We need a remote-controlled tracked mower for contractors who cut road banks, ditches and orchards. They run the machines themselves and pay for their own repairs, so wear parts must be standard sizes, and a track must come off in the field with hand tools. Plan on 300 a year. Parts and labour should stay under €6,500. We have our own sheet, tube, welding and machine shop with a paint line. Around us are iron and aluminium foundries, forges, moulders, gear cutters, an extruder and electronics assemblers.

It has to pass a 1,050 mm gate, fit a 2 m trailer bed and weigh no more than 420 kg without its tool. Installed power is 13 kW, and it should mow hard for an hour before it comes in. Top speed is 3.2 km/h. It must work steadily up 15 degrees and make short climbs of 30. If the radio drops out it stops everything and stays put, on the 30 degrees too. If the main power source dies, it still has to drive itself 300 m off the bank. Keep any traction electrics at 48 V, so that ordinary mechanics may touch them.

The tools are bought in, with their own guards. They weigh up to 60 kg, slide onto a 24 mm hexagon and are held by 8 mm pins 260 mm apart. They turn at 900 rpm, and the machine must lift them by at least 250 mm, including when they are bouncing. They will hit stumps, and a jammed tool must not break the drive. People will also lean on the front end, so allow 400 N there.

**Design reasoning**

**What the bank asks for**

I size the drive at the brief's limit: 420 kg plus a 60 kg tool is 480 kg, or 4,710 N. With rolling resistance taken as a tenth of the weight, 15 degrees needs 4,710 × (0.259 + 0.097) = 1,680 N. A short climb of 30 degrees needs 2,760 N. For a bouncing tool I take three times its weight, 1,800 N on the tool shaft.

The power source comes first. An hour at 13 kW is 13 kWh. In lead-acid at about 35 Wh/kg that is 370 kg, nearly the whole machine. In lithium it would take about half the cost target. So a diesel turns the tool. Hydrostatic track drive is the usual partner, but it stands still when the engine dies. I let the engine drive a 2 kW generator instead, and run the tracks from four 12 V, 20 Ah blocks in series. Driving 300 m takes 5.6 minutes. Even uphill at 2.3 kW that is 0.21 kWh, out of a nominal 0.96.

**Tracks and their drive**

Each side has a 1,000 W, 3,000 rpm motor on a 40:1 worm gearbox, which gives 75 rpm. Twelve sprocket pockets at 60 mm pitch make 0.72 m a turn, so 3.2 km/h. The track pulls at a radius of 114.6 mm. At 15 degrees each sprocket needs 96 N·m against 100 rated, and at 30 degrees 158 against a peak of 200. The motor's spring brake holds 4 × 40 = 160 N·m at the sprocket, before any help from worm friction. Standing on 30 degrees needs 135. Planetary hub drives would waste less, but they cost more, and a catalogue worm box is easy to replace.

The sprocket sits high, at 270 mm, so the track is a triangle. The gearbox can then stand on the deck at 209 mm with its shaft straight out. A sprocket at idler height, 103 mm, would put that shaft below the deck. The outer end runs in a self-aligning 2205 bearing. Shims and 11 mm holes for the M8 gearbox bolts let the box settle into line before it is tightened.

The wheels are sand-cast iron, 156 mm across, on two sealed 6204 bearings each. With half the machine on one wheel, each bearing puts 1,180 N on the axle 22 mm from a side plate. That is 26 N·m, or 33 MPa in 20 mm C45. I leave out suspension: it would add pivots to repair, and at 3.2 km/h I accept the rougher ride. The rear idler slides 48 mm forward on two M12 screws to free the track.

The side plates are 5 mm S355, laser cut and bent. The frame is S235 tube, sawn and welded under a 5 mm deck. At 300 a year no press tool pays for itself, so flat pieces are lasered and folded throughout.

**A tool that lifts while it turns**

A hydraulic tool motor would be easy to lift, but it turns roughly a quarter of the power into heat and needs a cooler. I keep the drive mechanical. The engine lies lengthwise, and its shaft runs back through a cast housing to the lift pivot, where a joint bends with the fork. The angle goes from 13.5 degrees up to 31.5 down. A single universal joint at 31.5 degrees would swing the speed by 15 to 17 % each way, twice a turn, at 3,600 rpm. A bought constant-velocity ball joint, good for 40 degrees, doesn't.

In the head come a 16:30 bevel pair, two 18:24 spur pairs and a 10:12 chain, together 4:1, so 900 rpm and 136 N·m. The chain spans the 295 mm down to the tool shaft, where gears would need a row of idlers. An electromagnetic clutch slips at 80 N·m, which is 320 at the tool. The chain then pulls 320 / 0.0368 = 8.7 kN against 40 kN breaking load. The most loaded shaft section I find is the 13 mm hexagon under the bevel pinion, at about 200 MPa of shear in 42CrMo4.

The case is two sand-cast iron halves with 6 mm outer walls, split across the shafts. A welded case would need as much boring and would warp first. The roller bearings are pressed on their shafts and slide into their seats, so a mechanic can open the case without a press. Gears are hobbed and case-hardened; shafts are turned.

One 50 × 25 mm cylinder raises the head by pulling. At 80 bar that is 1,473 mm² × 8 = 11.8 kN. Its lever about the pivot is 184 mm with the head up and 120 mm with it down, so it gives 2,160 and 1,420 N·m. The 1,800 N load asks 860 and 430, and the rest carries the head itself. The tool shaft moves from 205 mm above the ground to 91 below track level, 296 mm in all. Check valves hold it when the current is off.

The head swings in bought dry-running bushes, 20 × 23 × 10 mm, with DIN 988 shim rings, 20 × 28 mm, in the 2 mm gaps beside the cheeks. Bushes and washers of our own would be two more spares that only we sell. The bush is 2 mm longer than the 8 mm fork arm is thick, so it stands out on the outer side, and the pivot pin is long enough for that. Even with the cylinder's 11.8 kN and the tool's 1.8 pulling the same way, each bush takes 6.8 kN on 20 × 8 mm. That is about 43 MPa, and such bushes bear 140 when they move slowly.

**Hood, wiring and putting it together**

The hood is 20 × 2 mm tube with 1.5 mm steel panels on studs. The front hoop takes 200 N a leg, 390 mm ahead of its plates: 78 N·m. Somebody leaning on one corner can nearly double that, to 156. On the 464 mm³ of the hood's tube that would be 336 MPa, too close to the 355 of S355. So the hoop is 25 × 2.5 mm tube in S355, with 906 mm³ and 172 MPa.

Motor controllers, board and receiver sit in a gasketed box under the top cover. Four keyed plugs connect it, and each supply pole has two leads and two 60 A contacts. The stop button breaks the feed to nine coils, so the contactor drops, the brakes close, the clutch opens and the fuel is cut. Loss of radio switches off the same coils. All nine share one 18-pole plug on the board, which fits one way only; with a plug for each, two could be swapped and the wrong coil would work. A contact set in the wrong place can still do that, so each function is tested in turn, with the tracks raised. The lift hoses end on the cylinder's barrel, which only rocks, so they need little slack.

The frame is welded and painted first. Then come the power pack and small electrical units, then gearmotors, wheels and tracks, then batteries. The engine goes in with clutch, housing and fixed fork already on it. The finished head hangs on two pivot pins in its bushes, and the hood goes on last. For service, eight bolts, the box's plugs and those behind the desk free the hood.

**Check against the brief**

- Gate, 1,050 mm: met without a tool, 940 over the axle stubs.
- Trailer bed, 2,000 mm: met without a tool, 1,781 with the head up, its longest position; about 1,800 once the fork swings higher.
- Mass, 420 kg: estimated at 360, to be weighed.
- 13 kW, 900 rpm and 3.2 km/h: met at rated engine and motor speeds. The generator takes its share, so the tool never sees the full 13 kW.
- An hour's hard work: 5.5 l at about 4.2 l/h gives 1.3 hours, to be tested.
- 15 and 30 degrees: 30 is met on torque, 158 N·m of 200. Steady work at 15 isn't shown: on a guessed rolling resistance only 4 N·m a side is left to push the tool through grass. That push has to be measured and motor heat in steady mowing tested; if either is too much, the motors must grow. A long 15-degree climb at full speed draws about 2.3 kW against 2 from the generator, so the batteries slowly drain, by 0.3 kWh in an hour. Turning on the slope, tipping, grip and engine oil supply are to be tested.
- Stopping and holding on 30 degrees: brake torque met; the radio stop is to be tested. The declutched tool has no brake; its run-down has to be timed, and may call for one.
- 300 m with a dead engine: met on nominal energy even after an hour of climbing at 15 degrees, 0.21 of 0.66 kWh; to be tested with aged, part-drained batteries.
- 48 V traction: met, nominal; charging is at 56 V.
- 60 kg tool: met, with torque in hand at both ends; the cylinder for the higher lift has to be checked for the same.
- 250 mm lift: met out of a ditch, 296 mm; missed on flat ground, where the tool shaft stands at most 205 mm up. The fork must swing up until a tool clears level ground by 250 mm, with cylinder, ears and joint guard worked out anew. At the joint's full 40 degrees the shaft stands 346 + 498 × sin 10° = 432 mm up, which only serves tools that reach no more than 182 mm below it, so their size must be checked first.
- Tool fitting: met, 24 mm hexagon with 8.2 mm holes 260 apart.
- Jammed tool: not shown. The clutch limits the engine's pull to 320 N·m, but the parts behind it spin on into the jam. Their shock on chain, bevel teeth and 13 mm hexagon has to be worked out, then tested; if it is too high, a slip coupling must go nearer the tool.
- 400 N on the front: met by the hoop itself, 86 MPa in the middle and up to 172 at a corner, against 355. The hood tubes behind it have still to be checked, and leaning on a corner is to be tested.
- Track change with hand tools: to be tested.
- Standard wear parts: met for bearings, seals, belt, chain, pivot bushes and their washers; missed for track wheels, sprockets, chain wheels and the chain's tensioning blade, which are our own parts. Will the buyer accept them as our spares? The 150 × 60 × 35 track is bought, but a maker must confirm that its drive lugs are a stock pattern.
- €6,500: not costed, which has to be done before release. Lead-acid blocks, catalogue gearboxes, iron castings and lasered sheet serve it.

Some weak spots stay open. A ten-tooth chain wheel runs unevenly and wears its chain sooner than a larger one; the chain's life at 3.7 kN has to be worked out, and a short one calls for more teeth. The pivot bushes run dry, so no grease keeps the dirt out, and the steel shim rings beside them rub on steel: they need seals and plastic washers. The case screws seat on raw cast skin, which must be spot-faced.

The higher lift isn't in the model below yet. It holds up release, and so do the check of the hood tubes, the jam's shock, the push at 15 degrees, the costing and the buyer's answer on the spares.

design.py (build123d, millimetres) builds the pieces and their assembly, and ends with product, the parts list, where each made piece names the folder of its shop programs. Its other words: bodies: what moves as one, the first standing still; joins: how the copies of a body hold; joints: a tree, each at 0 in the pose drawn; loops: pins that close a linkage; couples: gears, screws, belts and cables; rolls: how it runs on the floor; cables: drawn only; order: each copy with the way it comes from, and how far; show: about six seconds of the product at work; along: threaded on before the wire is fixed; yearly: how many are made in a year; spec: the ratings, loads, sizes and flows of such a product; drives: what moves each axis; tools: tool points with their payload. Part 1 of 4:

FILE: design.py
"""Remote-controlled tracked mower: x across, y forward, origin on the floor under the sprocket axis."""
import math
from functools import cache

from build123d import *


SIDES = (-1, 1)  # left, right
PITCH = {3: 0.5, 4: 0.7, 5: 0.8, 6: 1, 8: 1.25, 10: 1.5, 12: 1.75, 14: 2}  # ISO metric coarse
CLEAR = {3: 3.4, 4: 4.5, 5: 5.5, 6: 6.6, 8: 9, 10: 11, 12: 13.5}  # ISO 273 clearance holes
KEYS = {19: (6, 3.5, 2.8), 22: (6, 3.5, 2.8), 25: (8, 4, 3.3)}  # DIN 6885: width, depth in shaft and in hub
BEARINGS = {6204: (20, 28.6, 47, 14), "NJ 204": (20, 29.7, 47, 14), 2205: (25, 32.2, 52, 18), 6007: (35, 44, 62, 14)}  # bore, inner ring, outside, width
LEAD_IN, SLIP, PRESS, SEAT, DRAFT = 0.5, 0.02, 0.02, 0.01, 1.5  # SEAT: k6 under a bearing's turning ring
END_FLOAT = 0.1  # behind a standing outer ring that slides in its seat

# Tracks and running gear
TRACK_X, TRACK_W, TRACK_T, TRACK_PITCH, TRACK_CORD = 385, 150, 25, 60, 11  # the cords lie 11 under the inner face
WHEEL_R, WHEEL_W, WHEEL_GROOVE, WHEEL_WEB, HUB_D, HUB_W = 78, 86, 46, 6, 62, 64
AXLE_Z = TRACK_T + WHEEL_R
FRONT_Y, WHEEL_PITCH, IDLER_Y = 256, 250, -462  # with a new track of 35 pitches
TENSION_TRAVEL, TENSION_RESERVE, PLATE_REAR = 48, 17, -478  # forward to lay the track on, and back as it wears
WHEEL_YS = [FRONT_Y - k * WHEEL_PITCH for k in range(3)]
SPROCKET_Z, SPROCKET_T, SPROCKET_TEETH = 270, 12, 12
SPROCKET_R = round(SPROCKET_TEETH * TRACK_PITCH / math.tau - TRACK_CORD, 1)  # its pockets have the track's pitch on the cord line
LUG, POCKET, LUG_ROUND = (28, 10, 15), (32, 18, 18), 6  # the track's drive lugs and the sprocket's pockets: length at the rim and at the far end, depth; the lugs' tips are round, to run in and out freely
TRACK_WHEELS = [((FRONT_Y, AXLE_Z), WHEEL_R), ((0, SPROCKET_Z), SPROCKET_R), ((IDLER_Y, AXLE_Z), WHEEL_R)]
PLATE_T, PLATE_GAP, PLATE_BEND, PLATE_FLANGE = 5, 94, 7.5, 10.5
OUTER_X, INNER_X = TRACK_X + PLATE_GAP / 2, TRACK_X - PLATE_GAP / 2  # the plates' faces toward the wheels
PLATE_CORNERS = [((290, 84), 9.5), ((290, 144), 9.5), ((0, SPROCKET_Z), 57.5), ((PLATE_REAR, 135), 9.5), ((PLATE_REAR, 84), 9.5)]
PLATE_WINDOWS = [[(221, 118), (221, 138), (165, 159), (165, 118)], [(84, 118), (84, 185), (-2, 214), (-27, 214), (-27, 118)],
                 [(-104, 118), (-104, 190), (-180, 173), (-180, 118)], [(-258, 118), (-258, 152), (-308, 137), (-308, 118)]]
POSTS = [(WHEEL_YS[1] + way * 128, 222) for way in SIDES]
REAR_POST, REAR_POST_STEPS = (-335, 165), [(10, 20), (25, 20 + PLATE_GAP)]  # ties the plates together before the rear idler
APEX_SCREWS = [(a * 34.5, b * 34.5) for a in SIDES for b in SIDES]
APEX_SPIGOT, AXLE_END, AXLE_HOLE, AXLE_FLAT = 80, 14, 14.4, 5.5  # the flat faces forward
SPROCKET_PCD, SPROCKET_SCREWS, SPROCKET_PILOT = 80, 5, 46
TENSION_OUT, TENSION_LEG, TENSION_T, TENSION_BEND, TENSION_ROD, LUG_Y, LUG_T = 16, 36, 6, 10, 120, -366, 10
POST_STEPS, POST_BORE = [(30, PLATE_GAP)], [(CLEAR[10], 12), (17, PLATE_GAP)]
AXLE_STEPS = [(AXLE_END, 28), (20 - SLIP, 107.05), (19, 108.35), (20 - SLIP, 28 + PLATE_GAP), (AXLE_END, 160)]  # DIN 471 groove outboard of the wheel
SPACER_STEPS, SPACER_BORE = [(27, 14.9)], [(20.2, 14.9)]
APEX_STEPS, APEX_BORE = [(66, 10), (112, 20), (APEX_SPIGOT - 0.4, 25)], [(52 - PRESS, 18), (46, 20), (57, 25)]
END_CAP_STEPS, END_CAP_BORE = [(33, 2), (42, 9)], [(CLEAR[10], 4), (28, 9)]
DRIVE_HUB_STEPS, DRIVE_HUB_BORE = [(44, 20), (98, 30), (SPROCKET_PILOT - 0.4, 61), (33, 63)], [(25, 63)]
DRIVE_HUB_X, SPROCKET_SHAFT_X = 349, 162
SPROCKET_SHAFT_STEPS = [(25 - SLIP, 95), (32, DRIVE_HUB_X - SPROCKET_SHAFT_X), (25 - SLIP, 267.5)]
SPROCKET_KEYS = [(50, 56), (218.5, 56)]  # middle, length

# Frame
FRAME_W, FRAME_REAR, FRAME_FRONT, FRAME_Z = 574, -544, 450, 179
RAIL = dict(w=30, h=50, wall=3, r=5)
BEAM = dict(w=50, h=50, wall=3, r=5)
BEAM_YS = (100, -190)
DECK_T, DECK_W, DECK_REAR, DECK_FRONT = 5, 560, -526, 440
FRAME_TOP = FRAME_Z + RAIL["h"] / 2
DECK_Z = FRAME_TOP + DECK_T
PEDESTAL_W, PEDESTAL_TOP, PEDESTAL_T, PEDESTAL_SCREWS = 176, 279, 6, [(way * 66, 264) for way in SIDES]

# Units on the deck
CRANK_Z, ENGINE_Y = 346, -60
ENGINE_BOLTS = [(way * 120, y) for way in SIDES for y in (-25, 140)]
GEARBOX_X, WORM_UP, WORM_RATIO, MOTOR_Y = 207, 63, 40, -82
GEARBOX_BOLTS = [(a * 30, b * 50) for a in SIDES for b in SIDES]
SHIM, GEARBOX_HOLE = (80, 124, 2), 11  # shims of 1 to 3 and wide holes bring each gearbox into line with its apex bearing
MOTOR_BOLTS = [(a * 46, b * 46) for a in SIDES for b in SIDES]
BATTERY, STARTER_BATTERY = (181, 77, 170), (196, 130, 170)
SIDE_BATTERY, FRONT_BATTERY, STARTER_AT = (199, 163), (90.6, 353), (165, -398)
CLAMP_W, CLAMP_T, CLAMP_REACH, SIDE_CLAMP_Y = 24, 3, 8, 150
CORNER_L, CORNER_W, CORNER_PLAY = 24, 6, 0.2
GENERATOR_AT, GENERATOR_Y, GENERATOR_PCD, GENERATOR_SLIDE = (206, 458), 266, 90, (-23, 14)  # in to lay the belt on, and out to tension it
BRACKET_T, BRACKET_X, BRACKET_TOP, GUSSET_T, GUSSET_L, GUSSET_TOP = 8, (150, 264), 524, 6, 110, 410
BELT_Y, CRANK_PULLEY, GENERATOR_PULLEY = 293, 100, 70
GUARD_Y, GUARD_T, GUARD_SCREWS = 309, 2, [(232, 330), (232, 400)]
GUARD_OUTLINE = [(-66, 310), (262, 310), (262, 526), (180, 526), (-66, 387)]
PACK_AT = (-132, -325, 259)
CONTACTOR_AT, RECTIFIER_AT, FUSES_AT = (-222, 332), (224, 335), {"Main fuse": (-200, 280), "Pump fuse": (120, -272), "Key fuse": (120, -240)}
RELAY_AT, REGULATOR_AT = (-120, -110), (-110, 285)
UNIT_SCREWS = {**dict.fromkeys((CONTACTOR_AT, RECTIFIER_AT, RELAY_AT), (0, 20)), **dict.fromkeys((PACK_AT[:2], REGULATOR_AT, *FUSES_AT.values()), (25, 0))}  # M6, each way from the middle
THROTTLE_AT, THROTTLE_STROKE = (100, -45, 486), 30

# Hood: corners of the main tubes, from the front foot over the ridge to the rear
TUBE_D, TUBE_WALL, HOOD_X, BORDER_X, BORDER_BEND = 20, 2, 264, 275, 30
FOOT_T, FOOT_X, FOOT_SCREW_X = 8, (232, 280), 242
FOOT_YS, FOOT_L, FOOT_PITCH = (-488, 397), 70, 13
ELBOW_R, ELBOW_TAIL, REAR_LEAN = 92, 60, 22
HOOD_CORNERS = [(405, DECK_Z + FOOT_T), (478, 499), (60, 686), (-512, 574)]
BORDER_IN = math.sqrt((TUBE_D + 0.02) ** 2 - (BORDER_X - HOOD_X) ** 2)
WALL_X, WALL_T = BORDER_X + TUBE_D / 2, 2
WALL_ARCH = [(-470, 239), (-20, 416), (70, 384), (290, 222)]
SKIN_T, SKIN_R, PANEL_DEPTH, PANEL_FOLD, PANEL_LIPS = 1.5, 1.5, 43.5, 53, (10, 24)
PANEL_FACE = [(364, 225), (428, 476), (86, 627), (-450, 520), (-487, 428), (22, 428), (316, 225)]
PANEL_VENTS = [[(77, 580), (40, 485), (349, 453)], [(373, 440), (240, 453), (331, 290)], [(227, 455), (52, 472), (316, 292)]]
PANEL_STUDS, SPACER_TUBE = [(-400, 480), (-130, 545), (10, 470), (385, 462), (345, 255)], dict(d=12, wall=2)
COVER_W, COVER_LINE, COVER_SKIRT = 500, [(46, 696), (-132, 677), (-303, 622)], 16
COVER_VENTS = [[(-222, 52), (-222, 145), (-77, 145)], [(-222, 29), (-50, 145), (-10, 145), (-10, 29)],
               [(10, 29), (10, 145), (40, 145), (218, 29)], [(222, 48), (76, 145), (222, 145)]]
MESH_T, MESH_HOLE, MESH_PITCH = 1, 8, 11
BAR, BAR_T, BAR_HOLE_X = 25, 3, 200  # angle bars across the hood
HOOP_H, HOOP_BEND, HOOP_ALONG = 172, 50, 122
BOW_D, BOW_WALL = 25, 2.5  # stouter than the hood's tubes, for people who lean on a corner
BOW_X, BOW_Z, BOW_REAR, BOW_FRONT, BOW_PLATE_L, BOW_PLATE_T = 237.5, 566, 225, 680, 65, 4
FRONT_PANEL_W, FRONT_PANEL_T, FRONT_BARS, DESK_L = 504, 2, (32, 274), 86
PANEL_PARTS = {"switch": (160, 22.5), "lamp": (90, 22.5), "stop": (0, 22.5), "meter": (-90, 22.5), "antenna": (-160, 10.5)}  # along the desk from its middle, hole

# Control box
BOX_W, BOX_YS, BOX_Z, BOX_H, BOX_SCREWS = 450, (-275, -120), 508, 82, [(a * 208, b * 40) for a in SIDES for b in SIDES]
BOX_Y, BOX_D = sum(BOX_YS) / 2, BOX_YS[1] - BOX_YS[0]
VENT_AT, VENT_PITCH, VENT_HOLE, EARTH_AT = (148, 42), 50, 20, (206, 70)
SOCKET_XS, SOCKET_UP, SOCKET_HOLE, SOCKET_IN, COUPLING_D, PLUG_OUT, PLUG_DOWN = (-140, -45, 45, 140), 50, 36, 12, 34, 30, 32  # the harness's four connectors
CONTROLLER_X, CONTROLLER_SCREWS = 140, [(a * 38, b * 45) for a in SIDES for b in SIDES]
BOARD, BOARD_AT, BOARD_HOLES = (150, 90, 1.6), (0, 16), [(x, b * 40) for x in (-70, 0, 70) for b in SIDES]
OUTPUTS = {"contactor": 24, "left brake": 15, "starter relay": 24, "pump relay": 12, "valve up": 8, "valve down": 8, "fuel": 12, "clutch": 4, "right brake": 15}  # coils, in ohms
PLUGS = {**{name: (4.2 * (k - 4), 26) for k, name in enumerate(OUTPUTS)},  # the coils' places in one keyed 18-pole socket, two rows of nine
         "stop": (-62, 38.5),  # from here on, pin 1 of each socket
         "supply": (-63, -4), "throttle": (63, -4), "receiver": (-16, -36), "left drive": (-58, -36), "right drive": (30, -36)}
SUPPLY_PEG, SUPPLY_PEG_D = (3.48, -8.47), 1.8  # from pin 1: the polarising peg of a Molex Mega-Fit 76829-0102
RIM_W, RIM_T, GASKET_T, GASKET_SET, LID_T = 14, 4, 3, 2, 2  # the gasket is squeezed from 3 to 2
LID_SCREWS = [(k * (BOX_W - RIM_W) / 6, way * (BOX_D - RIM_W) / 2) for k in (-3, -1, 1, 3) for way in SIDES]

# Clutch housing and fixed fork; the housing's sizes count back from the engine's face
HOUSING_L, REGISTER_D, BELL_PCD = 435, 182, 208
HOUSING_OUTSIDE = [(115, 0), (115, 12), (94, 12), (94, 95), (64, 150), (64, 406), (76, 410), (76, HOUSING_L)]
HOUSING_ROOM = [(88, 0), (88, 92), (58, 147), (58, 402), (46, 414)]
CLUTCH_FACE, CLUTCH_GAP, PILOT_AT, LEAD_AT, LEAD_HOLE = 50, 0.3, 56, 24, 12
PAD_Z, PAD_W, PAD_YS = 421, 104, (-470, -292)
FORK_PLATE_Y, FORK_PLATE_T, FORK_PLATE_W, FORK_PLATE_ZS = ENGINE_Y - HOUSING_L, 10, 174, (250, 417)
FORK_SCREWS, SIDE_BOSS_X = [(a * 28, b * 56) for a in SIDES for b in SIDES], 76
PIVOT_Y, TILT, LIFT_RANGE, CHEEK_X, CHEEK_T = -545, 13.5, 45, 58, 10
BASE_PIN, EAR_X, EAR_T, PIN_D = (-435, 518), 17, 8, 14
EAR_PAD, EAR_PAD_Y = (138, 84, 8), -425
EAR_PAD_SCREWS = [(a * 38, b * 24) for a in SIDES for b in SIDES]
VALVE_Y, VALVE_SCREW_X = -330, 20
DRIVE_SHAFT_STEPS = [(25 - SLIP, 48), (26, 332), (20 + SEAT, 346.05), (19, 347.35), (20 - SLIP, 376)]  # held endwise at its bearing, it slides in clutch hub and joint
DRIVE_SHAFT_Y, JOINT_HEX, JOINT_HEX_L, JOINT_PIN = -146, 17, 20, 48
JOINT_BALLS, BALL_D, BALL_CIRCLE, JOINT_SPHERE = 6, 11, 32, 36
SPIGOT_L = 3  # the shroud's spigot centres the fixed fork in the bearing's seat
JOINT_GUARD, JOINT_GUARD_LEAD = dict(d=76, wall=2), 3

# Swinging fork and tool case: u runs back from the pivot along the input shaft, w up from it
FORK_W, FORK_T, FORK_R, FORK_U, FORK_H, FORK_NOSE, BUSH_D, BUSH_L = 156, 8, 10, 160, 120, 26, 23, 10
BUSH_STEPS, BUSH_BORE = [(BUSH_D + 0.05, BUSH_L)], [(20.05, BUSH_L)]  # a catalogue size, which stands out of the arm's outer side
WASHER_T = FORK_W / 2 - FORK_T - CHEEK_X - CHEEK_T - 0.05  # picked in steps of 0.1 to centre the fork, with 0.1 of play in all
WASHER_D, CHEEK_HOLE = 28, 16
FLANGE_SCREWS = (50, 47)  # across, up
MODULE, PINION_TEETH, GEAR_TEETH, GEAR_W, WIDE_GEAR_W, BACKLASH = 2.5, 18, 24, 16, 27, 0.15
BEVEL_TEETH, BEVEL_FACE, PINION_HEX = (16, 30), 13, 13
BEVEL_PINION_ENDS, BEVEL_WHEEL_ENDS = (26, 41), (-10, 26)  # from the cones' apex
CHAIN_PITCH, ROLLER_D, CHAIN_TEETH, CHAIN_LINKS, CHAIN_WHEEL_T = 19.05, 12.07, (10, 12), 42, 11  # ISO 606 12B
CHAIN_PLATE, CHAIN_LEFT, CHAIN_SLACK = 16, 1.5, 0.6  # the plates' height; the chain runs left of the joint face; the centres are short by what the blade takes up
BLADE_T, BLADE_W, BLADE_R, BLADE_LEG, BLADE_BEND, BLADE_FREE = 0.8, 28, 250, 30, 32, 70  # the tensioner: a leaf, rolled 70 degrees further than it sits
GEAR_CENTRES = MODULE * (PINION_TEETH + GEAR_TEETH) / 2
CHAIN_FREE = CHAIN_LINKS - sum(CHAIN_TEETH) / 2
CHAIN_CENTRES = round(CHAIN_PITCH / 4 * (CHAIN_FREE + math.sqrt(CHAIN_FREE ** 2 - 2 * ((CHAIN_TEETH[1] - CHAIN_TEETH[0]) / math.pi) ** 2)) - CHAIN_SLACK, 1)
STAGE_ANGLES, LEG_ANGLE = (70, -38), -64.5


def polar(start, length, angle):
    return (start[0] + length * math.cos(math.radians(angle)), start[1] + length * math.sin(math.radians(angle)))


FIRST = (245, 0)
SECOND = polar(FIRST, GEAR_CENTRES, STAGE_ANGLES[0])
THIRD = polar(SECOND, GEAR_CENTRES, STAGE_ANGLES[1])
TOOL = polar(THIRD, CHAIN_CENTRES, LEG_ANGLE)
HEAD_OUTLINE = [((200, -35), 10), (FIRST, 53), ((300, 14), 57), ((200, 58), 10)]
HEAD_ROOM = [((212, -24), 8), (FIRST, 44), (THIRD, 43), (SECOND, 37), ((212, 24), 8)]
LEG_OUTLINE, LEG_ROOM = [((270, -10), 22), (TOOL, 60), ((300, 14), 55)], [(TOOL, 53), (THIRD, 43)]
HEAD_HALF, LEG_HALF, CASE_WALL, LOBE_HALF, BOSS_HALF, BOSS_R, SEAT_Z = 50, 24, 6, 72, 42, 37, 46
SEATS, LOBE_RIM = [(FIRST, 30), (SECOND, 28), (THIRD, 28)], 4.5  # shaft, radius of its lobe; the rim round the raised face of each lobe
TOP_US, TOP_W, TOP_HALF = (140, 314), 91, 52
TIE_SCREW, LEVEL_PLUG, DRAIN_PLUG = (208, 52), (281, -15), polar(TOOL, 46, -100)
BREATHER = (229, 38)  # in the right half
LUG_HALF, LUG_R = 10, 13
LUGS = [polar(polar(TOOL, -s, LEG_ANGLE), out, LEG_ANGLE + 90) for s, out in ((185, 71), (139, 72), (93, 73), (172, -75), (136, -75))] + [polar(TOOL, 78, 208)]
DOWELS = [(178, 77), polar(TOOL, 59.5, -30)]
DOWEL_D, DOWEL_DEPTH, DOWEL_FLOAT = 5, 10, 0.5  # the lower dowel floats each way in a slot of the right half
CARTRIDGE_D, COLLAR_D, COLLAR_L, CARTRIDGE_U, CARTRIDGE_END = 64, 74, 4, 132, 206
CARTRIDGE_STEPS = [(61.6, FORK_U - CARTRIDGE_U), (COLLAR_D - 0.4, FORK_U - CARTRIDGE_U + COLLAR_L), (CARTRIDGE_D - 0.04, 70)]
CARTRIDGE_BORE = [(47, 23), (41, 56), (47 + SLIP, 70)]  # the front bore is H7: the ball bearing's outer ring slides in, and the DIN 3760 seal grips by its rubber
INPUT_U = 38
INPUT_STEPS = [(20 - SLIP, 101.7), (19, 103), (20 + SEAT, 118), (20 - SLIP, 149), (20 + SEAT, 164), (26, 166), (15, 180.5)]  # DIN 471 groove ahead of the front bearing
SEAL_LAND = (92, 101)  # along the input shaft: hardened, and ground without lead, under the seal's lip
PINION_D = MODULE * (PINION_TEETH + 2)
FIRST_STEPS = [(20 + SEAT, 14), (26, 17), (PINION_D, 34), (22 - SLIP, 105), (20 + SEAT, 120)]
SECOND_STEPS = [(20 + SEAT, 17), (25, 76), (PINION_D, 103), (26, 106), (20 + SEAT, 120)]
THIRD_STEPS, GEAR_HEX, CENTRE_HOLE = [(20 + SEAT, 17), (26, 103), (20 + SEAT, 120)], 22, 3.5
SLEEVE_STEPS, SLEEVE_BORE = [(27, 35.9)], [(22.2, 35.9)]
RING_STEPS, RING_BORE = [(27, 2.9)], [(20.2, 2.9)]
TOOL_HEX, TOOL_L, TOOL_PIN, HEX_PLAY = 24, 290, 130, 0.25
TOOL_CHAMFER = (2, 30)  # under the flats, degrees: it leads a rotor's sleeve on
TOOL_HUB_HALF, CAP_D, CAP_T = 44, 74, 10
TOP_PAD, TOP_PAD_U, TOP_SCREWS = (182, 100, 8), 225, [(u, way * 37) for u in (160, 302) for way in SIDES]
ROD_PIN = (208, 160)
BARREL_D, BARREL_L, ROD_D, STROKE = 58, 246, 25, 125
PIVOT_PIN_STEPS, PIVOT_SLOT = [(14, 21.5), (CHEEK_HOLE - SLIP, 28), (20 - 0.05, 41), (28, 47)], 3
CYLINDER_PIN_STEPS = [(PIN_D - 0.1, 3), (12, 4.35), (PIN_D - 0.1, 54.85), (12, 56.2), (PIN_D - 0.1, 59.2)]  # grooves for DIN 6799 12


# ---------------------------------------------------------------- shapes that many pieces share

def facing(at, z, x=None):
    """The place at a point, with its z along a direction."""
    return Plane(at, z_dir=z, x_dir=x or ((1, 0, 0) if abs(Vector(z).normalized().X) < 0.9 else (0, 1, 0))).location


def heading(a, b):
    return math.degrees(math.atan2(b[1] - a[1], b[0] - a[0]))


def tangents(circles):
    """For circles in anticlockwise order: the angle at which a taut band leaves each for the next."""
    return [heading(a, b) - math.degrees(math.acos((r - s) / math.dist(a, b))) for (a, r), (b, s) in zip(circles, circles[1:] + circles[:1])]


def band_edges(circles, grow=0):
    """Arcs and straights, in turn, of a taut band round the circles; one with a negative radius presses on it from outside."""
    leave, edges = tangents(circles), []
    for k, (centre, r) in enumerate(circles):
        first = leave[k - 1]
        last = first + (leave[k] - first) % math.copysign(360, r)
        following, s = circles[(k + 1) % len(circles)]
        edges.append(Edge.make_three_point_arc(*(polar(centre, r + grow, a) for a in (first, (first + last) / 2, last))))
        edges.append(Edge.make_line(polar(centre, r + grow, last), polar(following, s + grow, last)))
    return edges


def band(circles, grow=0):
    return Face(Wire(band_edges(circles, grow)))


def outline(points, r=0):
    """A polygon that faces +z, with its corners rounded."""
    if sum(a[0] * b[1] - a[1] * b[0] for a, b in zip(points, points[1:] + points[:1])) < 0:
        points = points[::-1]
    face = Face(Wire.make_polygon(points))
    return face.fillet_2d(r, face.vertices()) if r else face


def disc(centre, r):
    return Face(Wire.make_circle(r, Plane(centre)))


def inset(points, gaps):
    """An open line with each stretch moved to its left by its gap."""
    ways = [heading(a, b) for a, b in zip(points, points[1:])]
    moved = [polar(points[0], gaps[0], ways[0] + 90)]
    for point, a, b, g, h in zip(points[1:], ways, ways[1:], gaps, gaps[1:]):
        turn = math.radians(b - a)
        moved.append(polar(polar(point, g, a + 90), (g * math.cos(turn) - h) / math.sin(turn), a))
    return moved + [polar(points[-1], gaps[-1], ways[-1] + 90)]


def contour(steps, way=1):
    """Points (r, z) along steps (diameter, end), with a lead-in on each outer corner but those of narrow grooves; way is -1 in a bore."""
    points, start = [], 0
    for k, (d, end) in enumerate(steps):
        for z, other, inward in ((start, k - 1, 1), (end, k + 1, -1)):
            drop = way * (d - steps[other][0]) / 2 if 0 <= other < len(steps) else 9
            groove = 0 < other < len(steps) - 1 and steps[other][1] - steps[other - 1][1] < 1.5
            lead = 0 if drop <= 0 or groove else LEAD_IN if drop > 2 * LEAD_IN else drop
            points += [(d / 2 - way * lead, z), (d / 2, z + inward * (1 if 0 < lead < 0.1 else lead))][::inward]  # a press seat begins with a taper
        start = end
    return [p for p, before in zip(points, [(0, -1)] + points) if math.dist(p, before) > 1e-6]


def revolved(points, plane=Plane.XZ):
    with BuildPart() as part:
        with BuildSketch(plane):
            add(outline(points))
        revolve(axis=Axis(plane.origin, plane.y_dir))
    return part.part


def turned(steps, bore=None):
    return revolved(contour(steps) + (contour(bore, -1)[::-1] if bore else [(0, steps[-1][1]), (0, 0)]))


def rod(d, a, b):
    way = Vector(b) - Vector(a)
    return Solid.make_cylinder(d / 2, way.length, Plane(a, z_dir=way))


def block(x0, x1, y0, y1, z0, z1, r=0, axis=Axis.Z):
    solid = Solid.make_box(x1 - x0, y1 - y0, z1 - z0, Plane((x0, y0, z0)))
    return solid.fillet(r, solid.edges().filter_by(axis)) if r else solid


def hexagon(flats, z0, z1):
    return Solid.extrude(outline([polar((0, 0), flats / math.sqrt(3), 60 * k) for k in range(6)]).translate((0, 0, z0)), (0, 0, z1 - z0))


def hole(at, along, d, depth, **more):
    return dict(at=tuple(Vector(at)), along=tuple(Vector(along)), d=d, depth=depth, **more)


def tapped(at, along, size, depth, through=False):
    """A tapped hole; a blind one is drilled three pitches deeper."""
    return hole(at, along, round(size - PITCH[size] + 0.01, 1), depth + (0 if through else 3 * PITCH[size]), tap=size, tap_depth=depth, through=through)


def drillings(holes):
    """What the drills and taps take out."""
    solids = []
    for h in holes:
        r, depth = h.get("ream", h["d"]) / 2, h["depth"]
        points = [(0, 0), (r, 0), (r, depth), (0, depth + (0 if h.get("through") else 0.6 * r))]
        if "tap" in h:
            points[1:2] = [(h["tap"] / 2, 0), (h["tap"] / 2, h["tap_depth"]), (r, h["tap_depth"])]
            points = [p for k, p in enumerate(points) if not (h["through"] and k in (3, 4))]
        if "countersink" in h:
            points[1:2] = [(h["countersink"] / 2, 0), (r, h["countersink"] / 2 - r)]
        solids.append(revolved(points).solid().moved(facing(h["at"], h["along"])))
    return solids


def bolt_circle(d, count, start=0):
    return [polar((0, 0), d / 2, start + 360 * k / count) for k in range(count)]


def flange(plane, a, b, angle, t, r, leg):
    """A bend on the edge a to b of a sheet whose underside is plane, and the leg beyond it: a length, or a face in (out, along). Gives the solid and the leg's plane."""
    a, b, up = plane.from_local_coords(a), plane.from_local_coords(b), plane.z_dir
    along, width = (b - a).normalized(), (b - a).length
    axis = Axis(a + up * (t + r), -along) if angle > 0 else Axis(a - up * r, along)
    bend = Solid.revolve(Face(Wire.make_polygon([a, b, b + up * t, a + up * t])), abs(angle), axis)
    swing = Axis((0, 0, 0), axis.direction)
    beyond = Plane(axis.position + (a - axis.position).rotate(swing, abs(angle)), along.cross(up).rotate(swing, abs(angle)), up.rotate(swing, abs(angle)))
    face = leg if not isinstance(leg, (int, float)) else outline([(0, 0), (leg, 0), (leg, width), (0, width)])
    return bend.fuse(Solid.extrude(face.face().moved(beyond.location), beyond.z_dir * t)), beyond


def centre_holes(length):
    """For grinding between centres."""
    return [revolved([(0, z), (CENTRE_HOLE * math.tan(math.radians(30)), z), (0, z + way * CENTRE_HOLE)]) for z, way in ((0, 1), (length, -1))]


def keyway(d, z0, z1):
    """The keyway of a hub, toward +x."""
    return block(0, d / 2 + KEYS[d][2], -KEYS[d][0] / 2, KEYS[d][0] / 2, z0, z1)


def key_shape(d, length, height):
    with BuildPart() as part:
        with BuildSketch(Plane.YZ.offset(d / 2 - KEYS[d][1])):
            SlotOverall(length, KEYS[d][0], rotation=90)
        extrude(amount=height)
    return part.part


def key_seat(d, middle, length):
    return key_shape(d, length, 10).translate((0, 0, middle))


def box_tube(section, length, start=0, end=0):
    """Rectangular tube along x from 0, mitred about z."""
    with BuildPart() as part:
        with BuildSketch(Plane.YZ.offset(-50)):
            RectangleRounded(section["w"], section["h"], section["r"])
            RectangleRounded(section["w"] - 2 * section["wall"], section["h"] - 2 * section["wall"], section["r"] - section["wall"], mode=Mode.SUBTRACT)
        extrude(amount=length + 100)
        split(bisect_by=Plane((0, 0, 0), z_dir=(1, -math.tan(math.radians(start)), 0)))
        split(bisect_by=Plane((length, 0, 0), z_dir=(-1, math.tan(math.radians(end)), 0)))
    return part.part


def bent_tube(moves, d=TUBE_D, wall=TUBE_WALL):
    """Hood tube from the origin along +x, in the XY plane: a move is a straight's length, or a bend's (angle, radius)."""
    at, way, edges = (0, 0), 0, []
    for move in moves:
        if isinstance(move, tuple):
            centre = polar(at, move[1], way + 90)
            points = [polar(centre, move[1], way - 90 + move[0] * k / 2) for k in range(3)]
            edges.append(Edge.make_three_point_arc(*points))
            at, way = points[-1], way + move[0]
        else:
            edges.append(Edge.make_line(at, at := polar(at, move, way)))
    with BuildPart() as part:
        with BuildSketch(Plane.YZ):
            Circle(d / 2)
            Circle(d / 2 - wall, mode=Mode.SUBTRACT)
        sweep(path=Wire(edges))
    return part.part


def flank(module, teeth, backlash):
    """(radius, half angle in degrees) up one involute flank."""
    pitch, pressure = module * teeth / 2, math.radians(20)
    base, root, tip = pitch * math.cos(pressure), pitch - 1.25 * module, pitch + module
    half = (module * math.pi / 2 - backlash) / (2 * pitch) + math.tan(pressure) - pressure
    low = max(base, root)
    radii = [root] * (root < base) + [low + (tip - low) * (k / 6) ** 1.5 for k in range(7)]
    rolls = [math.acos(min(base / r, 1)) for r in radii]
    return [(r, math.degrees(half - math.tan(a) + a)) for r, a in zip(radii, rolls)]


def tooth_gaps(teeth, z0, z1):
    """What the hob takes from a spur blank; a tooth stands on +x."""
    side = [(r, 180 / teeth - a) for r, a in flank(MODULE, teeth, BACKLASH)]
    left, right = ([polar((0, 0), r, way * a) for r, a in side] for way in SIDES)
    far = (side[-1][0] + 3, 0)
    edges = [Edge.make_line(*pair) for pair in ((left[0], right[0]), (right[-1], far), (far, left[-1]), left[:2], right[:2])]
    edges += [Edge.make_spline([Vector(p) for p in points[1:]]) for points in (left, right)]
    gap = Solid.extrude(Face(Wire(edges)).translate((0, 0, z0)), (0, 0, z1 - z0))
    return [gap.rotate(Axis.Z, (k + 0.5) * 360 / teeth) for k in range(teeth)]


def chain_radius(teeth):
    return CHAIN_PITCH / 2 / math.sin(math.pi / teeth)


def roller_seat(teeth):
    """One gap of an ISO 606 chain wheel, on +x: from a tooth's tip down a flank, round the roller's seat and up again, as three arcs."""
    centre, seat, spread = (chain_radius(teeth), 0), 0.51 * ROLLER_D, 65 - 45 / teeth
    foot = polar(centre, seat, 180 - spread)
    pivot = polar(foot, 16, 180 - spread)
    upper = [polar(pivot, 16, -spread + turn) for turn in (0, 14, 28)]
    lower = [(x, -y) for x, y in upper]
    return [lower[::-1], [lower[0], (centre[0] - seat, 0), upper[0]], upper]


def chain_gaps(teeth, z0, z1):
    arcs = roller_seat(teeth)
    far = (chain_radius(teeth) + 30, 0)
    wire = Wire([*(Edge.make_three_point_arc(*arc) for arc in arcs), Edge.make_line(arcs[2][2], far), Edge.make_line(far, arcs[0][0])])
    gap = Solid.extrude(Face(wire).translate((0, 0, z0)), (0, 0, z1 - z0))
    return [gap.rotate(Axis.Z, k * 360 / teeth) for k in range(teeth)]


def depth_in(polygon, point):
    """How far a point lies inside a convex polygon."""
    sides = [((b[0] - a[0]) * (point[1] - a[1]) - (b[1] - a[1]) * (point[0] - a[0])) / math.dist(a, b) for a, b in zip(polygon, polygon[1:] + polygon[:1])]
    return max(min(sides), -max(sides))


def perforation(corners, vents):
    """Staggered holes behind the vents."""
    xs, ys = zip(*(p for v in vents for p in v))
    rise = MESH_PITCH * math.sqrt(3) / 2
    grid = [(min(xs) + MESH_PITCH * (i + j % 2 / 2), min(ys) + 2 + rise * j) for j in range(int((max(ys) - min(ys)) / rise) + 1) for i in range(int((max(xs) - min(xs)) / MESH_PITCH) + 1)]
    return [p for p in grid if max(depth_in(v, p) for v in vents) > -2 and depth_in(corners, p) > MESH_HOLE / 2 + 2]


def mesh(corners, vents):
    with BuildPart() as part:
        holes = [Wire.make_circle(MESH_HOLE / 2, Plane(p)) for p in perforation(corners, vents)]
        extrude(Face(outline(corners, 4).outer_wire(), holes), amount=MESH_T, dir=(0, 0, 1))
    return part.part


def handed(part, side):
    return part if side > 0 else mirror(part, Plane.XY)


# ---------------------------------------------------------------- frame

FRAME_L = FRAME_FRONT - FRAME_REAR
RAIL_L, END_TUBE_L = FRAME_L - RAIL["w"], FRAME_W - RAIL["w"]
BEAM_L, OUTRIGGER_L = FRAME_W - 2 * RAIL["w"], INNER_X - PLATE_T - FRAME_W / 2


def make_rail():
    return box_tube(RAIL, RAIL_L, 45, -45)


def make_end_tube():
    return box_tube(RAIL, END_TUBE_L, 45, -45)


def make_cross_beam():
    return box_tube(BEAM, BEAM_L)


def make_outrigger():
    return box_tube(BEAM, OUTRIGGER_L)


SIDE_CLAMP_SPAN, FRONT_CLAMP_SPAN, STARTER_CLAMP_SPAN = (v + 2 * CLAMP_REACH for v in (BATTERY[1], 2 * FRONT_BATTERY[0] + BATTERY[0], STARTER_BATTERY[1]))
CLAMPS = [((s * SIDE_BATTERY[0], SIDE_CLAMP_Y), SIDE_CLAMP_SPAN) for s in SIDES] + [((0, FRONT_BATTERY[1]), FRONT_CLAMP_SPAN), (STARTER_AT, STARTER_CLAMP_SPAN)]
CLAMP_SCREWS = [(x + way * span / 2, y) for (x, y), span in CLAMPS for way in SIDES]
GEARBOX_SCREWS = [(s * GEARBOX_X + x, y) for s in SIDES for x, y in GEARBOX_BOLTS]
FOOT_SCREWS = [(s * FOOT_SCREW_X, y + way * FOOT_PITCH) for y in FOOT_YS for s in SIDES for way in SIDES]
DECK_SCREWS = [(x + way * dx, y + way * dy) for (x, y), (dx, dy) in UNIT_SCREWS.items() for way in SIDES]


def make_deck():
    with BuildPart() as part:
        with BuildSketch():
            with Locations((0, (DECK_REAR + DECK_FRONT) / 2)):
                RectangleRounded(DECK_W, DECK_FRONT - DECK_REAR, 10)
            for spots, d in ((ENGINE_BOLTS, CLEAR[10]), (GEARBOX_SCREWS, GEARBOX_HOLE), (FOOT_SCREWS, CLEAR[8]), (DECK_SCREWS + CLAMP_SCREWS, CLEAR[6])):
                with Locations(*spots):
                    Circle(d / 2, mode=Mode.SUBTRACT)
            with Locations((0, 20), (0, -330)):  # sump plug and dirt outlet
                RectangleRounded(120, 80, 20, mode=Mode.SUBTRACT)
        extrude(amount=DECK_T)
    return part.part


def make_pedestal():
    with BuildPart() as part:
        with BuildSketch() as plate:
            Rectangle(PEDESTAL_W, PEDESTAL_TOP - DECK_Z, align=(Align.CENTER, Align.MIN))
            fillet(plate.vertices().group_by(Axis.Y)[-1], 6)
            with Locations(*[(x, z - DECK_Z) for x, z in PEDESTAL_SCREWS]):
                Circle(CLEAR[10] / 2, mode=Mode.SUBTRACT)
        extrude(amount=PEDESTAL_T)
    return part.part


def make_gearbox_shim():
    with BuildPart() as part:
        with BuildSketch():
            RectangleRounded(*SHIM[:2], 4)
            with Locations(*GEARBOX_BOLTS):
                Circle(GEARBOX_HOLE / 2, mode=Mode.SUBTRACT)
        extrude(amount=SHIM[2])
    return part.part


# ---------------------------------------------------------------- running gear

def axle_eye():
    """The D-shaped hole that keeps an axle from turning."""
    return disc((0, 0), AXLE_HOLE / 2).cut(outline([(AXLE_FLAT + 0.2, -9), (9, -9), (9, 9), (AXLE_FLAT + 0.2, 9)]))


APEX_SINKS = [hole((y, SPROCKET_Z + z, PLATE_T), (0, 0, -1), CLEAR[5], PLATE_T, countersink=2.24 * 5, through=True) for y, z in APEX_SCREWS]  # ISO 10642


def track_plate(outer):
    """A side plate, with three flanges that stand away from the wheels."""
    with BuildPart() as part:
        with BuildSketch():
            add(band(PLATE_CORNERS))
            with Locations(*[(y, AXLE_Z) for y in WHEEL_YS]):
                add(axle_eye(), mode=Mode.SUBTRACT)
            with Locations((IDLER_Y, AXLE_Z)):
                SlotCenterToCenter(2 * TENSION_TRAVEL, AXLE_HOLE, mode=Mode.SUBTRACT)
            with Locations(*POSTS):
                Circle((POST_BORE[1][0] if outer else CLEAR[10]) / 2, mode=Mode.SUBTRACT)
            if not outer:
                with Locations(REAR_POST):
                    Circle(CLEAR[10] / 2, mode=Mode.SUBTRACT)
            with Locations((0, SPROCKET_Z)):
                Circle(APEX_SPIGOT / 2 if outer else 19, mode=Mode.SUBTRACT)
            for window in PLATE_WINDOWS if outer else []:
                add(outline(window, 5), mode=Mode.SUBTRACT)
        extrude(amount=PLATE_T)
        if outer:
            add(drillings(APEX_SINKS), mode=Mode.SUBTRACT)
        straights = band_edges(PLATE_CORNERS)[1::2]
        for edge, (first, last) in ((straights[1], (20, 8)), (straights[2], (8, 4)), (straights[4], (4, 16))):
            add(flange(Plane.XY, edge @ (first / edge.length), edge @ (1 - last / edge.length), 90, PLATE_T, PLATE_BEND, PLATE_FLANGE)[0])
    return part.part


def make_outer_plate_left():
    return handed(track_plate(True), -1)


def make_outer_plate_right():
    return track_plate(True)


def make_inner_plate_left():
    return track_plate(False)


def make_inner_plate_right():
    return handed(track_plate(False), -1)


def make_post():
    with BuildPart() as part:
        add(turned(POST_STEPS))
        add([rod(d, (0, 0, start), (0, 0, end)) for (d, end), start in zip(POST_BORE, (0, POST_BORE[0][1]))], mode=Mode.SUBTRACT)
    return part.part


def make_rear_post():
    return turned(REAR_POST_STEPS)


def make_tension_lug():
    with BuildPart() as part:
        with BuildSketch():
            Circle(14)
            Rectangle(TENSION_OUT, 28, align=(Align.MAX, Align.CENTER))
            Circle(CLEAR[12] / 2, mode=Mode.SUBTRACT)
        extrude(amount=LUG_T)
    return part.part


def make_tension_bracket():
    """Its eye sits on the idler's axle; the tension rod is welded to its upright leg."""
    root = TENSION_LEG - TENSION_T - TENSION_BEND
    with BuildPart() as part:
        with BuildSketch():
            Circle(13)
            Rectangle(root, 26, align=(Align.MIN, Align.CENTER))
            add(axle_eye(), mode=Mode.SUBTRACT)
        extrude(amount=TENSION_T)
        add(flange(Plane.XY, (root, -13), (root, 13), 90, TENSION_T, TENSION_BEND, 12)[0])
    return part.part


def wheel_section(stock=0):
    """Half the wheel's section from its middle outward, without the bore: hub, web, and a rim on each side of the guide ribs."""
    web, lean = WHEEL_GROOVE / 2, math.tan(math.radians(3))
    dish, rim = web + WHEEL_WEB, WHEEL_R - 5
    return [(HUB_D / 2, 0), (HUB_D / 2, web - 4), (HUB_D / 2 + 4, web), (WHEEL_R + stock, web), (WHEEL_R + stock, WHEEL_W / 2), (rim, WHEEL_W / 2),
            (rim - lean * 11, dish + 3), (rim - 4, dish), (HUB_D / 2 + 3, dish), (HUB_D / 2 - stock, HUB_W / 2 + stock)]


WHEEL_BORE = [(47 - PRESS, 14), (41, HUB_W - 14), (47 - PRESS, HUB_W)]


def make_wheel():
    half = wheel_section()
    with BuildPart() as part:
        with BuildSketch(Plane.XZ):
            add(outline([(r, -z) for r, z in half[:0:-1]] + half[1:] + [(r, z - HUB_W / 2) for r, z in contour(WHEEL_BORE, -1)[::-1]]))
        revolve()
    return part.part


AXLE_FLATS = [(0, AXLE_STEPS[0][1]), (AXLE_STEPS[-2][1], AXLE_STEPS[-1][1])]


def make_axle():
    with BuildPart() as part:
        add(turned(AXLE_STEPS))
        add([block(AXLE_FLAT, 9, -9, 9, *span) for span in AXLE_FLATS], mode=Mode.SUBTRACT)
    return part.part


def make_axle_spacer():
    return turned(SPACER_STEPS, SPACER_BORE)


def tooth_outline(wide, narrow, depth, sunk=0):
    """A drive lug or its pocket, from x = 0 toward -x."""
    return outline([(sunk, -wide / 2), (sunk, wide / 2), (-depth, narrow / 2), (-depth, -narrow / 2)])


def make_sprocket():
    with BuildPart() as part:
        with BuildSketch() as plate:
            Circle(SPROCKET_R - 0.1)
            with PolarLocations(SPROCKET_R, SPROCKET_TEETH):
                add(tooth_outline(*POCKET), mode=Mode.SUBTRACT)
            fillet(plate.vertices(), 4)
            Circle(SPROCKET_PILOT / 2, mode=Mode.SUBTRACT)
            with Locations(*bolt_circle(SPROCKET_PCD, SPROCKET_SCREWS)):
                Circle(CLEAR[8] / 2, mode=Mode.SUBTRACT)
            with Locations(*bolt_circle(116, SPROCKET_SCREWS, 36)):
                Circle(9, mode=Mode.SUBTRACT)
        extrude(amount=SPROCKET_T)
    return part.part


DRIVE_HUB_HOLES = [tapped((x, y, DRIVE_HUB_STEPS[1][1]), (0, 0, -1), 8, 10, True) for x, y in bolt_circle(SPROCKET_PCD, SPROCKET_SCREWS)]


def make_drive_hub():
    with BuildPart() as part:
        add(turned(DRIVE_HUB_STEPS, DRIVE_HUB_BORE))
        add([keyway(25, 0, DRIVE_HUB_STEPS[-1][1]), *drillings(DRIVE_HUB_HOLES)], mode=Mode.SUBTRACT)
    return part.part


SPROCKET_SHAFT_HOLES = [tapped((0, 0, SPROCKET_SHAFT_STEPS[-1][1]), (0, 0, -1), 10, 20)]


def make_sprocket_shaft():
    with BuildPart() as part:
        add(turned(SPROCKET_SHAFT_STEPS))
        add([*(key_seat(25, *key) for key in SPROCKET_KEYS), *drillings(SPROCKET_SHAFT_HOLES)], mode=Mode.SUBTRACT)
    return part.part


APEX_HOLES = [tapped((x, y, APEX_STEPS[1][1]), (0, 0, -1), 5, 10, True) for x, y in APEX_SCREWS]


def make_apex_housing():
    with BuildPart() as part:
        add(turned(APEX_STEPS, APEX_BORE))
        add(drillings(APEX_HOLES), mode=Mode.SUBTRACT)
    return part.part


def make_end_cap():
    return turned(END_CAP_STEPS, END_CAP_BORE)


# ---------------------------------------------------------------- hood

REAR_WAY = 270 - REAR_LEAN
ELBOW_Z = DECK_Z + FOOT_T + TUBE_D / 2
REAR_LEG_L = (HOOD_CORNERS[3][1] - ELBOW_Z - ELBOW_R * (1 + math.sin(math.radians(REAR_LEAN)))) / math.cos(math.radians(REAR_LEAN))
ELBOW_LEAD = 40
HOOD_LINE = HOOD_CORNERS + [polar(HOOD_CORNERS[3], REAR_LEG_L - ELBOW_LEAD, REAR_WAY)]
HOOD_WAYS = [heading(a, b) % 360 for a, b in zip(HOOD_LINE, HOOD_LINE[1:])]
HOOD_TURNS = [b - a for a, b in zip(HOOD_WAYS, HOOD_WAYS[1:])]
HOOD_MITRES = [90 - HOOD_WAYS[0], *(turn / 2 for turn in HOOD_TURNS), 0]
HOOD_CUTS = [(math.dist(a, b), start * (1 if k else -1), -end) for k, (a, b, start, end) in enumerate(zip(HOOD_LINE, HOOD_LINE[1:], HOOD_MITRES, HOOD_MITRES[1:]))]
ELBOW_MOVES = [ELBOW_LEAD, (90 + REAR_LEAN, ELBOW_R), ELBOW_TAIL]
ELBOW_CENTRE = polar(polar(HOOD_CORNERS[3], REAR_LEG_L, REAR_WAY), ELBOW_R, REAR_WAY + 90)
BORDER_LINE = inset([polar(HOOD_LINE[0], 30, HOOD_WAYS[0]), *HOOD_CORNERS[1:], polar(HOOD_CORNERS[3], REAR_LEG_L, REAR_WAY)], [BORDER_IN] * 4)


def border_moves():
    set_back = [0, *(BORDER_BEND * math.tan(math.radians(turn / 2)) for turn in HOOD_TURNS), 0]
    bends = [(turn, BORDER_BEND) for turn in HOOD_TURNS] + [(90 + REAR_LEAN, ELBOW_R - BORDER_IN)]
    straights = [math.dist(a, b) - p - q for a, b, p, q in zip(BORDER_LINE, BORDER_LINE[1:], set_back, set_back[1:])]
    return [move for pair in zip(straights, bends) for move in pair] + [ELBOW_TAIL - 10]


def mitred_tube(length, start, end):
    with BuildPart() as part:
        with BuildSketch(Plane.YZ.offset(-30)):
            Circle(TUBE_D / 2)
            Circle(TUBE_D / 2 - TUBE_WALL, mode=Mode.SUBTRACT)
        extrude(amount=length + 60)
        split(bisect_by=Plane((0, 0, 0), z_dir=(1, -math.tan(math.radians(start)), 0)))
        split(bisect_by=Plane((length, 0, 0), z_dir=(-1, math.tan(math.radians(end)), 0)))
    return part.part


def make_front_post():
    return mitred_tube(*HOOD_CUTS[0])


def make_slope_tube():
    return mitred_tube(*HOOD_CUTS[1])


def make_top_tube():
    return mitred_tube(*HOOD_CUTS[2])


def make_rear_leg():
    return mitred_tube(*HOOD_CUTS[3])


def make_elbow():
    return bent_tube(ELBOW_MOVES)


def make_border_tube():
    return bent_tube(border_moves())  # bent in one length, with round corners


HOOP_MOVES = [HOOP_H - HOOP_BEND - 2, (90, HOOP_BEND), 2 * (HOOD_X - HOOP_BEND), (90, HOOP_BEND), HOOP_H - HOOP_BEND - 2]
HOOP_COPES = [(-2, 0), (-2, 2 * HOOD_X)]


def make_hoop():
    """The upright hoop; its ends are coped to the slope tubes."""
    with BuildPart() as part:
        add(bent_tube(HOOP_MOVES))
        with Locations(*HOOP_COPES):
            Cylinder(TUBE_D / 2 + 0.02, 2 * TUBE_D, mode=Mode.SUBTRACT)
    return part.part


BOW_MOVES = [BOW_FRONT - BOW_REAR - HOOP_BEND, (90, HOOP_BEND), 2 * (BOW_X - HOOP_BEND), (90, HOOP_BEND), BOW_FRONT - BOW_REAR - HOOP_BEND]


def make_front_hoop():
    return bent_tube(BOW_MOVES, BOW_D, BOW_WALL)


def slope_z(y):
    return HOOD_CORNERS[2][1] + (y - HOOD_CORNERS[2][0]) * math.tan(math.radians(HOOD_WAYS[1]))

def make_hoop_plate():
    rear, front = BOW_REAR, BOW_REAR + BOW_PLATE_L
    with BuildPart() as part:
        with BuildSketch():
            add(outline([(rear, BOW_Z - 14), (front, BOW_Z - 14), (front, slope_z(front) + 3), (rear, slope_z(rear) + 3)], 4))
        extrude(amount=BOW_PLATE_T)
    return part.part


def make_hood_foot():
    with BuildPart() as part:
        with BuildSketch():
            with Locations((sum(FOOT_X) / 2, 0)):
                RectangleRounded(FOOT_X[1] - FOOT_X[0], FOOT_L, 4)
            with Locations((FOOT_SCREW_X, -FOOT_PITCH), (FOOT_SCREW_X, FOOT_PITCH)):
                Circle(8 / 2, mode=Mode.SUBTRACT)
        extrude(amount=FOOT_T)
    return part.part


BAR_L = 2 * HOOD_X - TUBE_D
BAR_HOLES = [hole((way * BAR_HOLE_X, 14, 0), (0, 0, 1), 8, BAR_T, through=True) for way in SIDES]


def make_hood_bar():
    with BuildPart() as part:
        with BuildSketch(Plane.YZ):
            Polygon((0, 0), (BAR, 0), (BAR, BAR_T), (BAR_T, BAR_T), (BAR_T, BAR), (0, BAR), align=None)
        extrude(amount=BAR_L / 2, both=True)
        add(drillings(BAR_HOLES), mode=Mode.SUBTRACT)
    return part.part


def make_side_wall():
    """The dark wall: its edge follows the border tube, and an arch clears the track's drive."""
    r = ELBOW_R - BORDER_IN + 2
    edge = inset([polar(HOOD_LINE[0], 8, HOOD_WAYS[0]), *HOOD_CORNERS[1:], polar(HOOD_CORNERS[3], REAR_LEG_L, REAR_WAY)], [2, 2, BORDER_IN - 2, BORDER_IN - 2])
    arc = [polar(ELBOW_CENTRE, r, a) for a in (REAR_WAY - 90, 215, 270)]
    with BuildPart() as part:
        with BuildSketch() as wall:
            with BuildLine():
                Polyline(arc[2], (WALL_ARCH[0][0], arc[2][1]), *WALL_ARCH[1:3], (WALL_ARCH[3][0], edge[0][1]), *edge[:-1], arc[0])
                ThreePointArc(*arc)
            make_face()
            fillet([v for v in wall.vertices() if (round(v.X), round(v.Y)) in WALL_ARCH[1:3]], 100)
            for vent in PANEL_VENTS:
                add(outline(vent, 6), mode=Mode.SUBTRACT)
            with Locations(*PANEL_STUDS):
                Circle(CLEAR[6] / 2, mode=Mode.SUBTRACT)
        extrude(amount=WALL_T, dir=(0, 0, 1))
    return part.part


def side_panel():
    """A flat face with four facets folded back to the wall; the top and rear facets end in lips."""
    fold = math.radians(PANEL_FOLD)
    corners = PANEL_FACE[:5]
    ways = [heading(a, b) % 360 for a, b in zip(corners, corners[1:])]
    spread = [math.tan(math.radians(a)) for a in (ways[0] - 90, *((b - a) / 2 for a, b in zip(ways, ways[1:])), 270 - ways[3])]
    gap = 0.4
    with BuildPart() as part:
        with BuildSketch():
            add(outline(PANEL_FACE))
            for vent in PANEL_VENTS:
                add(outline(vent, 1.5), mode=Mode.SUBTRACT)
        extrude(amount=SKIN_T)
        for k, lip in enumerate((0, 0, *PANEL_LIPS)):
            a, b = polar(corners[k], gap, ways[k]), polar(corners[k + 1], -gap, ways[k])
            rise = (PANEL_DEPTH - (2 * SKIN_R + SKIN_T) * (1 - math.cos(fold))) / math.sin(fold) if lip else (PANEL_DEPTH - 1) / math.sin(fold)
            width, out = math.dist(a, b), rise * math.cos(fold)
            first, last = -out * spread[k], width + out * spread[k + 1]
            facet, plane = flange(Plane.XY, a, b, -PANEL_FOLD, SKIN_T, SKIN_R, outline([(0, 0), (rise, first), (rise, last), (0, width)]))
            add(facet)
            if lip:
                leg = outline([(0, 0), (lip, -lip * spread[k] * (k > 2)), (lip, last - first + lip * spread[k + 1]), (0, last - first)])
                add(flange(plane, (rise, first), (rise, last), PANEL_FOLD, SKIN_T, SKIN_R, leg)[0])
    return part.part


def make_side_panel_left():
    return handed(side_panel(), -1)


def make_side_panel_right():
    return side_panel()


def round_tube(section, length):
    with BuildPart() as part:
        with BuildSketch(Plane.YZ):
            Circle(section["d"] / 2)
            Circle(section["d"] / 2 - section["wall"], mode=Mode.SUBTRACT)
        extrude(amount=length)
    return part.part


def make_panel_spacer():
    return round_tube(SPACER_TUBE, PANEL_DEPTH)


def make_side_mesh():
    return mesh([(72, 598), (22, 470), (312, 272), (342, 272), (389, 446), (356, 470)], PANEL_VENTS)


COVER_WAYS = [heading(a, b) % 360 for a, b in zip(COVER_LINE, COVER_LINE[1:])]
COVER_LS = [math.dist(a, b) for a, b in zip(COVER_LINE, COVER_LINE[1:])]
COVER_KNEE, COVER_NOSE, COVER_RIDGE = 1, COVER_LS[1] - 2, COVER_LS[0] - 3
COVER_UNDER = Plane.XY.offset(-SKIN_T)


def upper_facet():
    return flange(COVER_UNDER, (-COVER_W / 2, COVER_KNEE), (COVER_W / 2, COVER_KNEE), COVER_WAYS[0] - COVER_WAYS[1], SKIN_T, SKIN_R, COVER_RIDGE)


def make_top_cover():
    """Built on its vented facet: x across, y down the slope from the knee, top face at z = 0."""
    half, under, knee, nose, ridge = COVER_W / 2, COVER_UNDER, COVER_KNEE, COVER_NOSE, COVER_RIDGE
    with BuildPart() as part:
        with BuildSketch(under):
            add(outline([(-half, knee), (half, knee), (half, nose), (-half, nose)]))
            for vent in COVER_VENTS:
                add(outline([(-x, s) for x, s in vent], 1.5), mode=Mode.SUBTRACT)
        extrude(amount=SKIN_T)
        add(flange(under, (half, nose), (-half, nose), COVER_WAYS[1] - 270, SKIN_T, SKIN_R, 15)[0])
        upper, plane = upper_facet()
        add(upper)
        add(flange(plane, (ridge, 0), (ridge, COVER_W), -90, SKIN_T, SKIN_R, 15)[0])
        for sheet, a, b in ((under, (half, knee + 8), (half, nose - 28)), (under, (-half, nose - 28), (-half, knee + 8)),
                            (plane, (8, 0), (ridge - 30, 0)), (plane, (ridge - 30, COVER_W), (8, COVER_W))):
            add(flange(sheet, a, b, -90, SKIN_T, SKIN_R, COVER_SKIRT)[0])
    return part.part


def make_top_mesh():
    return mesh([(-240, 14), (240, 14), (240, 152), (-240, 152)], [[(-x, s) for x, s in vent] for vent in COVER_VENTS])


FRONT_PANEL_SCREWS = [(way * BAR_HOLE_X, s + up * 14) for s, up in zip(FRONT_BARS, (1, -1)) for way in SIDES]
DESK_FOLD = HOOD_CUTS[0][0] + (TUBE_D / 2 - FRONT_PANEL_T) * math.tan(math.radians(HOOD_TURNS[0] / 2))


def desk():
    """The front panel's upper end, folded back along the hood's slope."""
    leg = outline([(0, 0), (DESK_L, 0), (DESK_L, FRONT_PANEL_W), (0, FRONT_PANEL_W)])
    holes = [disc((DESK_L / 2, FRONT_PANEL_W / 2 - x), d / 2) for x, d in PANEL_PARTS.values()]
    return flange(Plane.XY, (FRONT_PANEL_W / 2, DESK_FOLD), (-FRONT_PANEL_W / 2, DESK_FOLD), -HOOD_TURNS[0], FRONT_PANEL_T, FRONT_PANEL_T, leg.fillet_2d(6, leg.vertices().group_by(Axis.X)[-1]).cut(*holes))


def make_front_panel():
    """The controls stand on its desk, where a hand strikes the stop button from above or from either side."""
    with BuildPart() as part:
        with BuildSketch() as face:
            with Locations((0, DESK_FOLD)):
                Rectangle(FRONT_PANEL_W, DESK_FOLD - FRONT_BARS[0] + 18, align=(Align.CENTER, Align.MAX))
            fillet(face.vertices().group_by(Axis.Y)[0], 6)
            with Locations(*FRONT_PANEL_SCREWS):
                Circle(CLEAR[6] / 2, mode=Mode.SUBTRACT)
            with Locations((0, 150)), GridLocations(110, 16, 4, 7):  # the engine's air inlet
                SlotOverall(96, 8, mode=Mode.SUBTRACT)
        extrude(amount=FRONT_PANEL_T)
        add(desk()[0])
    return part.part


# ---------------------------------------------------------------- control box and brackets

BEND_OUT = SKIN_R + SKIN_T
CLINCH_HOLE = {3: 4.2, 4: 5.4, 6: 8.7}
VENT_SCREWS = [(VENT_AT[0] + a * VENT_PITCH / 2, VENT_AT[1] + b * VENT_PITCH / 2) for a in SIDES for b in SIDES]
CONTROLLER_SPOTS = [(s * CONTROLLER_X + x, y) for s in SIDES for x, y in CONTROLLER_SCREWS]
STANDOFFS = [(BOARD_AT[0] + x, BOARD_AT[1] + y) for x, y in BOARD_HOLES]
RIM_HOLES = [tapped((x, y, RIM_T), (0, 0, -1), 5, RIM_T, True) for x, y in LID_SCREWS]


def make_control_box():
    """Floor and long walls; the ends and the rim are welded on all round, so that it is tight."""
    x, y = BOX_W / 2 - SKIN_T, BOX_D / 2 - BEND_OUT
    with BuildPart() as part:
        with BuildSketch():
            Rectangle(2 * x, 2 * y)
            for spots, d in ((BOX_SCREWS, CLINCH_HOLE[6]), (CONTROLLER_SPOTS, CLEAR[4]), (STANDOFFS, CLINCH_HOLE[3])):
                with Locations(*spots):
                    Circle(d / 2, mode=Mode.SUBTRACT)
        extrude(amount=SKIN_T)
        for way in SIDES:
            add(flange(Plane.XY, (way * x, way * y), (-way * x, way * y), 90, SKIN_T, SKIN_R, BOX_H - BEND_OUT)[0])
        with BuildSketch(Plane.XZ.offset(BOX_D / 2)):
            with Locations(VENT_AT):
                Circle(VENT_HOLE / 2)
            with Locations(*VENT_SCREWS, EARTH_AT):
                Circle(CLINCH_HOLE[4] / 2)
        extrude(amount=-SKIN_T, mode=Mode.SUBTRACT)
        with BuildSketch(Plane.XZ.offset(-BOX_D / 2)):
            with Locations(*[(across, SOCKET_UP) for across in SOCKET_XS]):
                Circle(SOCKET_HOLE / 2)
        extrude(amount=SKIN_T, mode=Mode.SUBTRACT)
    return part.part


def make_box_end():
    with BuildPart() as part:
        with BuildSketch() as end:
            Rectangle(BOX_D, BOX_H, align=(Align.CENTER, Align.MIN))
            fillet(end.vertices().group_by(Axis.Y)[0], BEND_OUT)
        extrude(amount=SKIN_T)
    return part.part


def box_frame(thickness, hole_d, window=True):
    with BuildPart() as part:
        with BuildSketch():
            Rectangle(BOX_W, BOX_D)
            if window:
                RectangleRounded(BOX_W - 2 * RIM_W, BOX_D - 2 * RIM_W, 3, mode=Mode.SUBTRACT)
            with Locations(*LID_SCREWS):
                Circle(hole_d / 2, mode=Mode.SUBTRACT)
        extrude(amount=thickness)
    return part.part


def make_box_rim():
    return box_frame(RIM_T, 5)


def make_box_lid():
    return box_frame(LID_T, CLEAR[5], window=False)
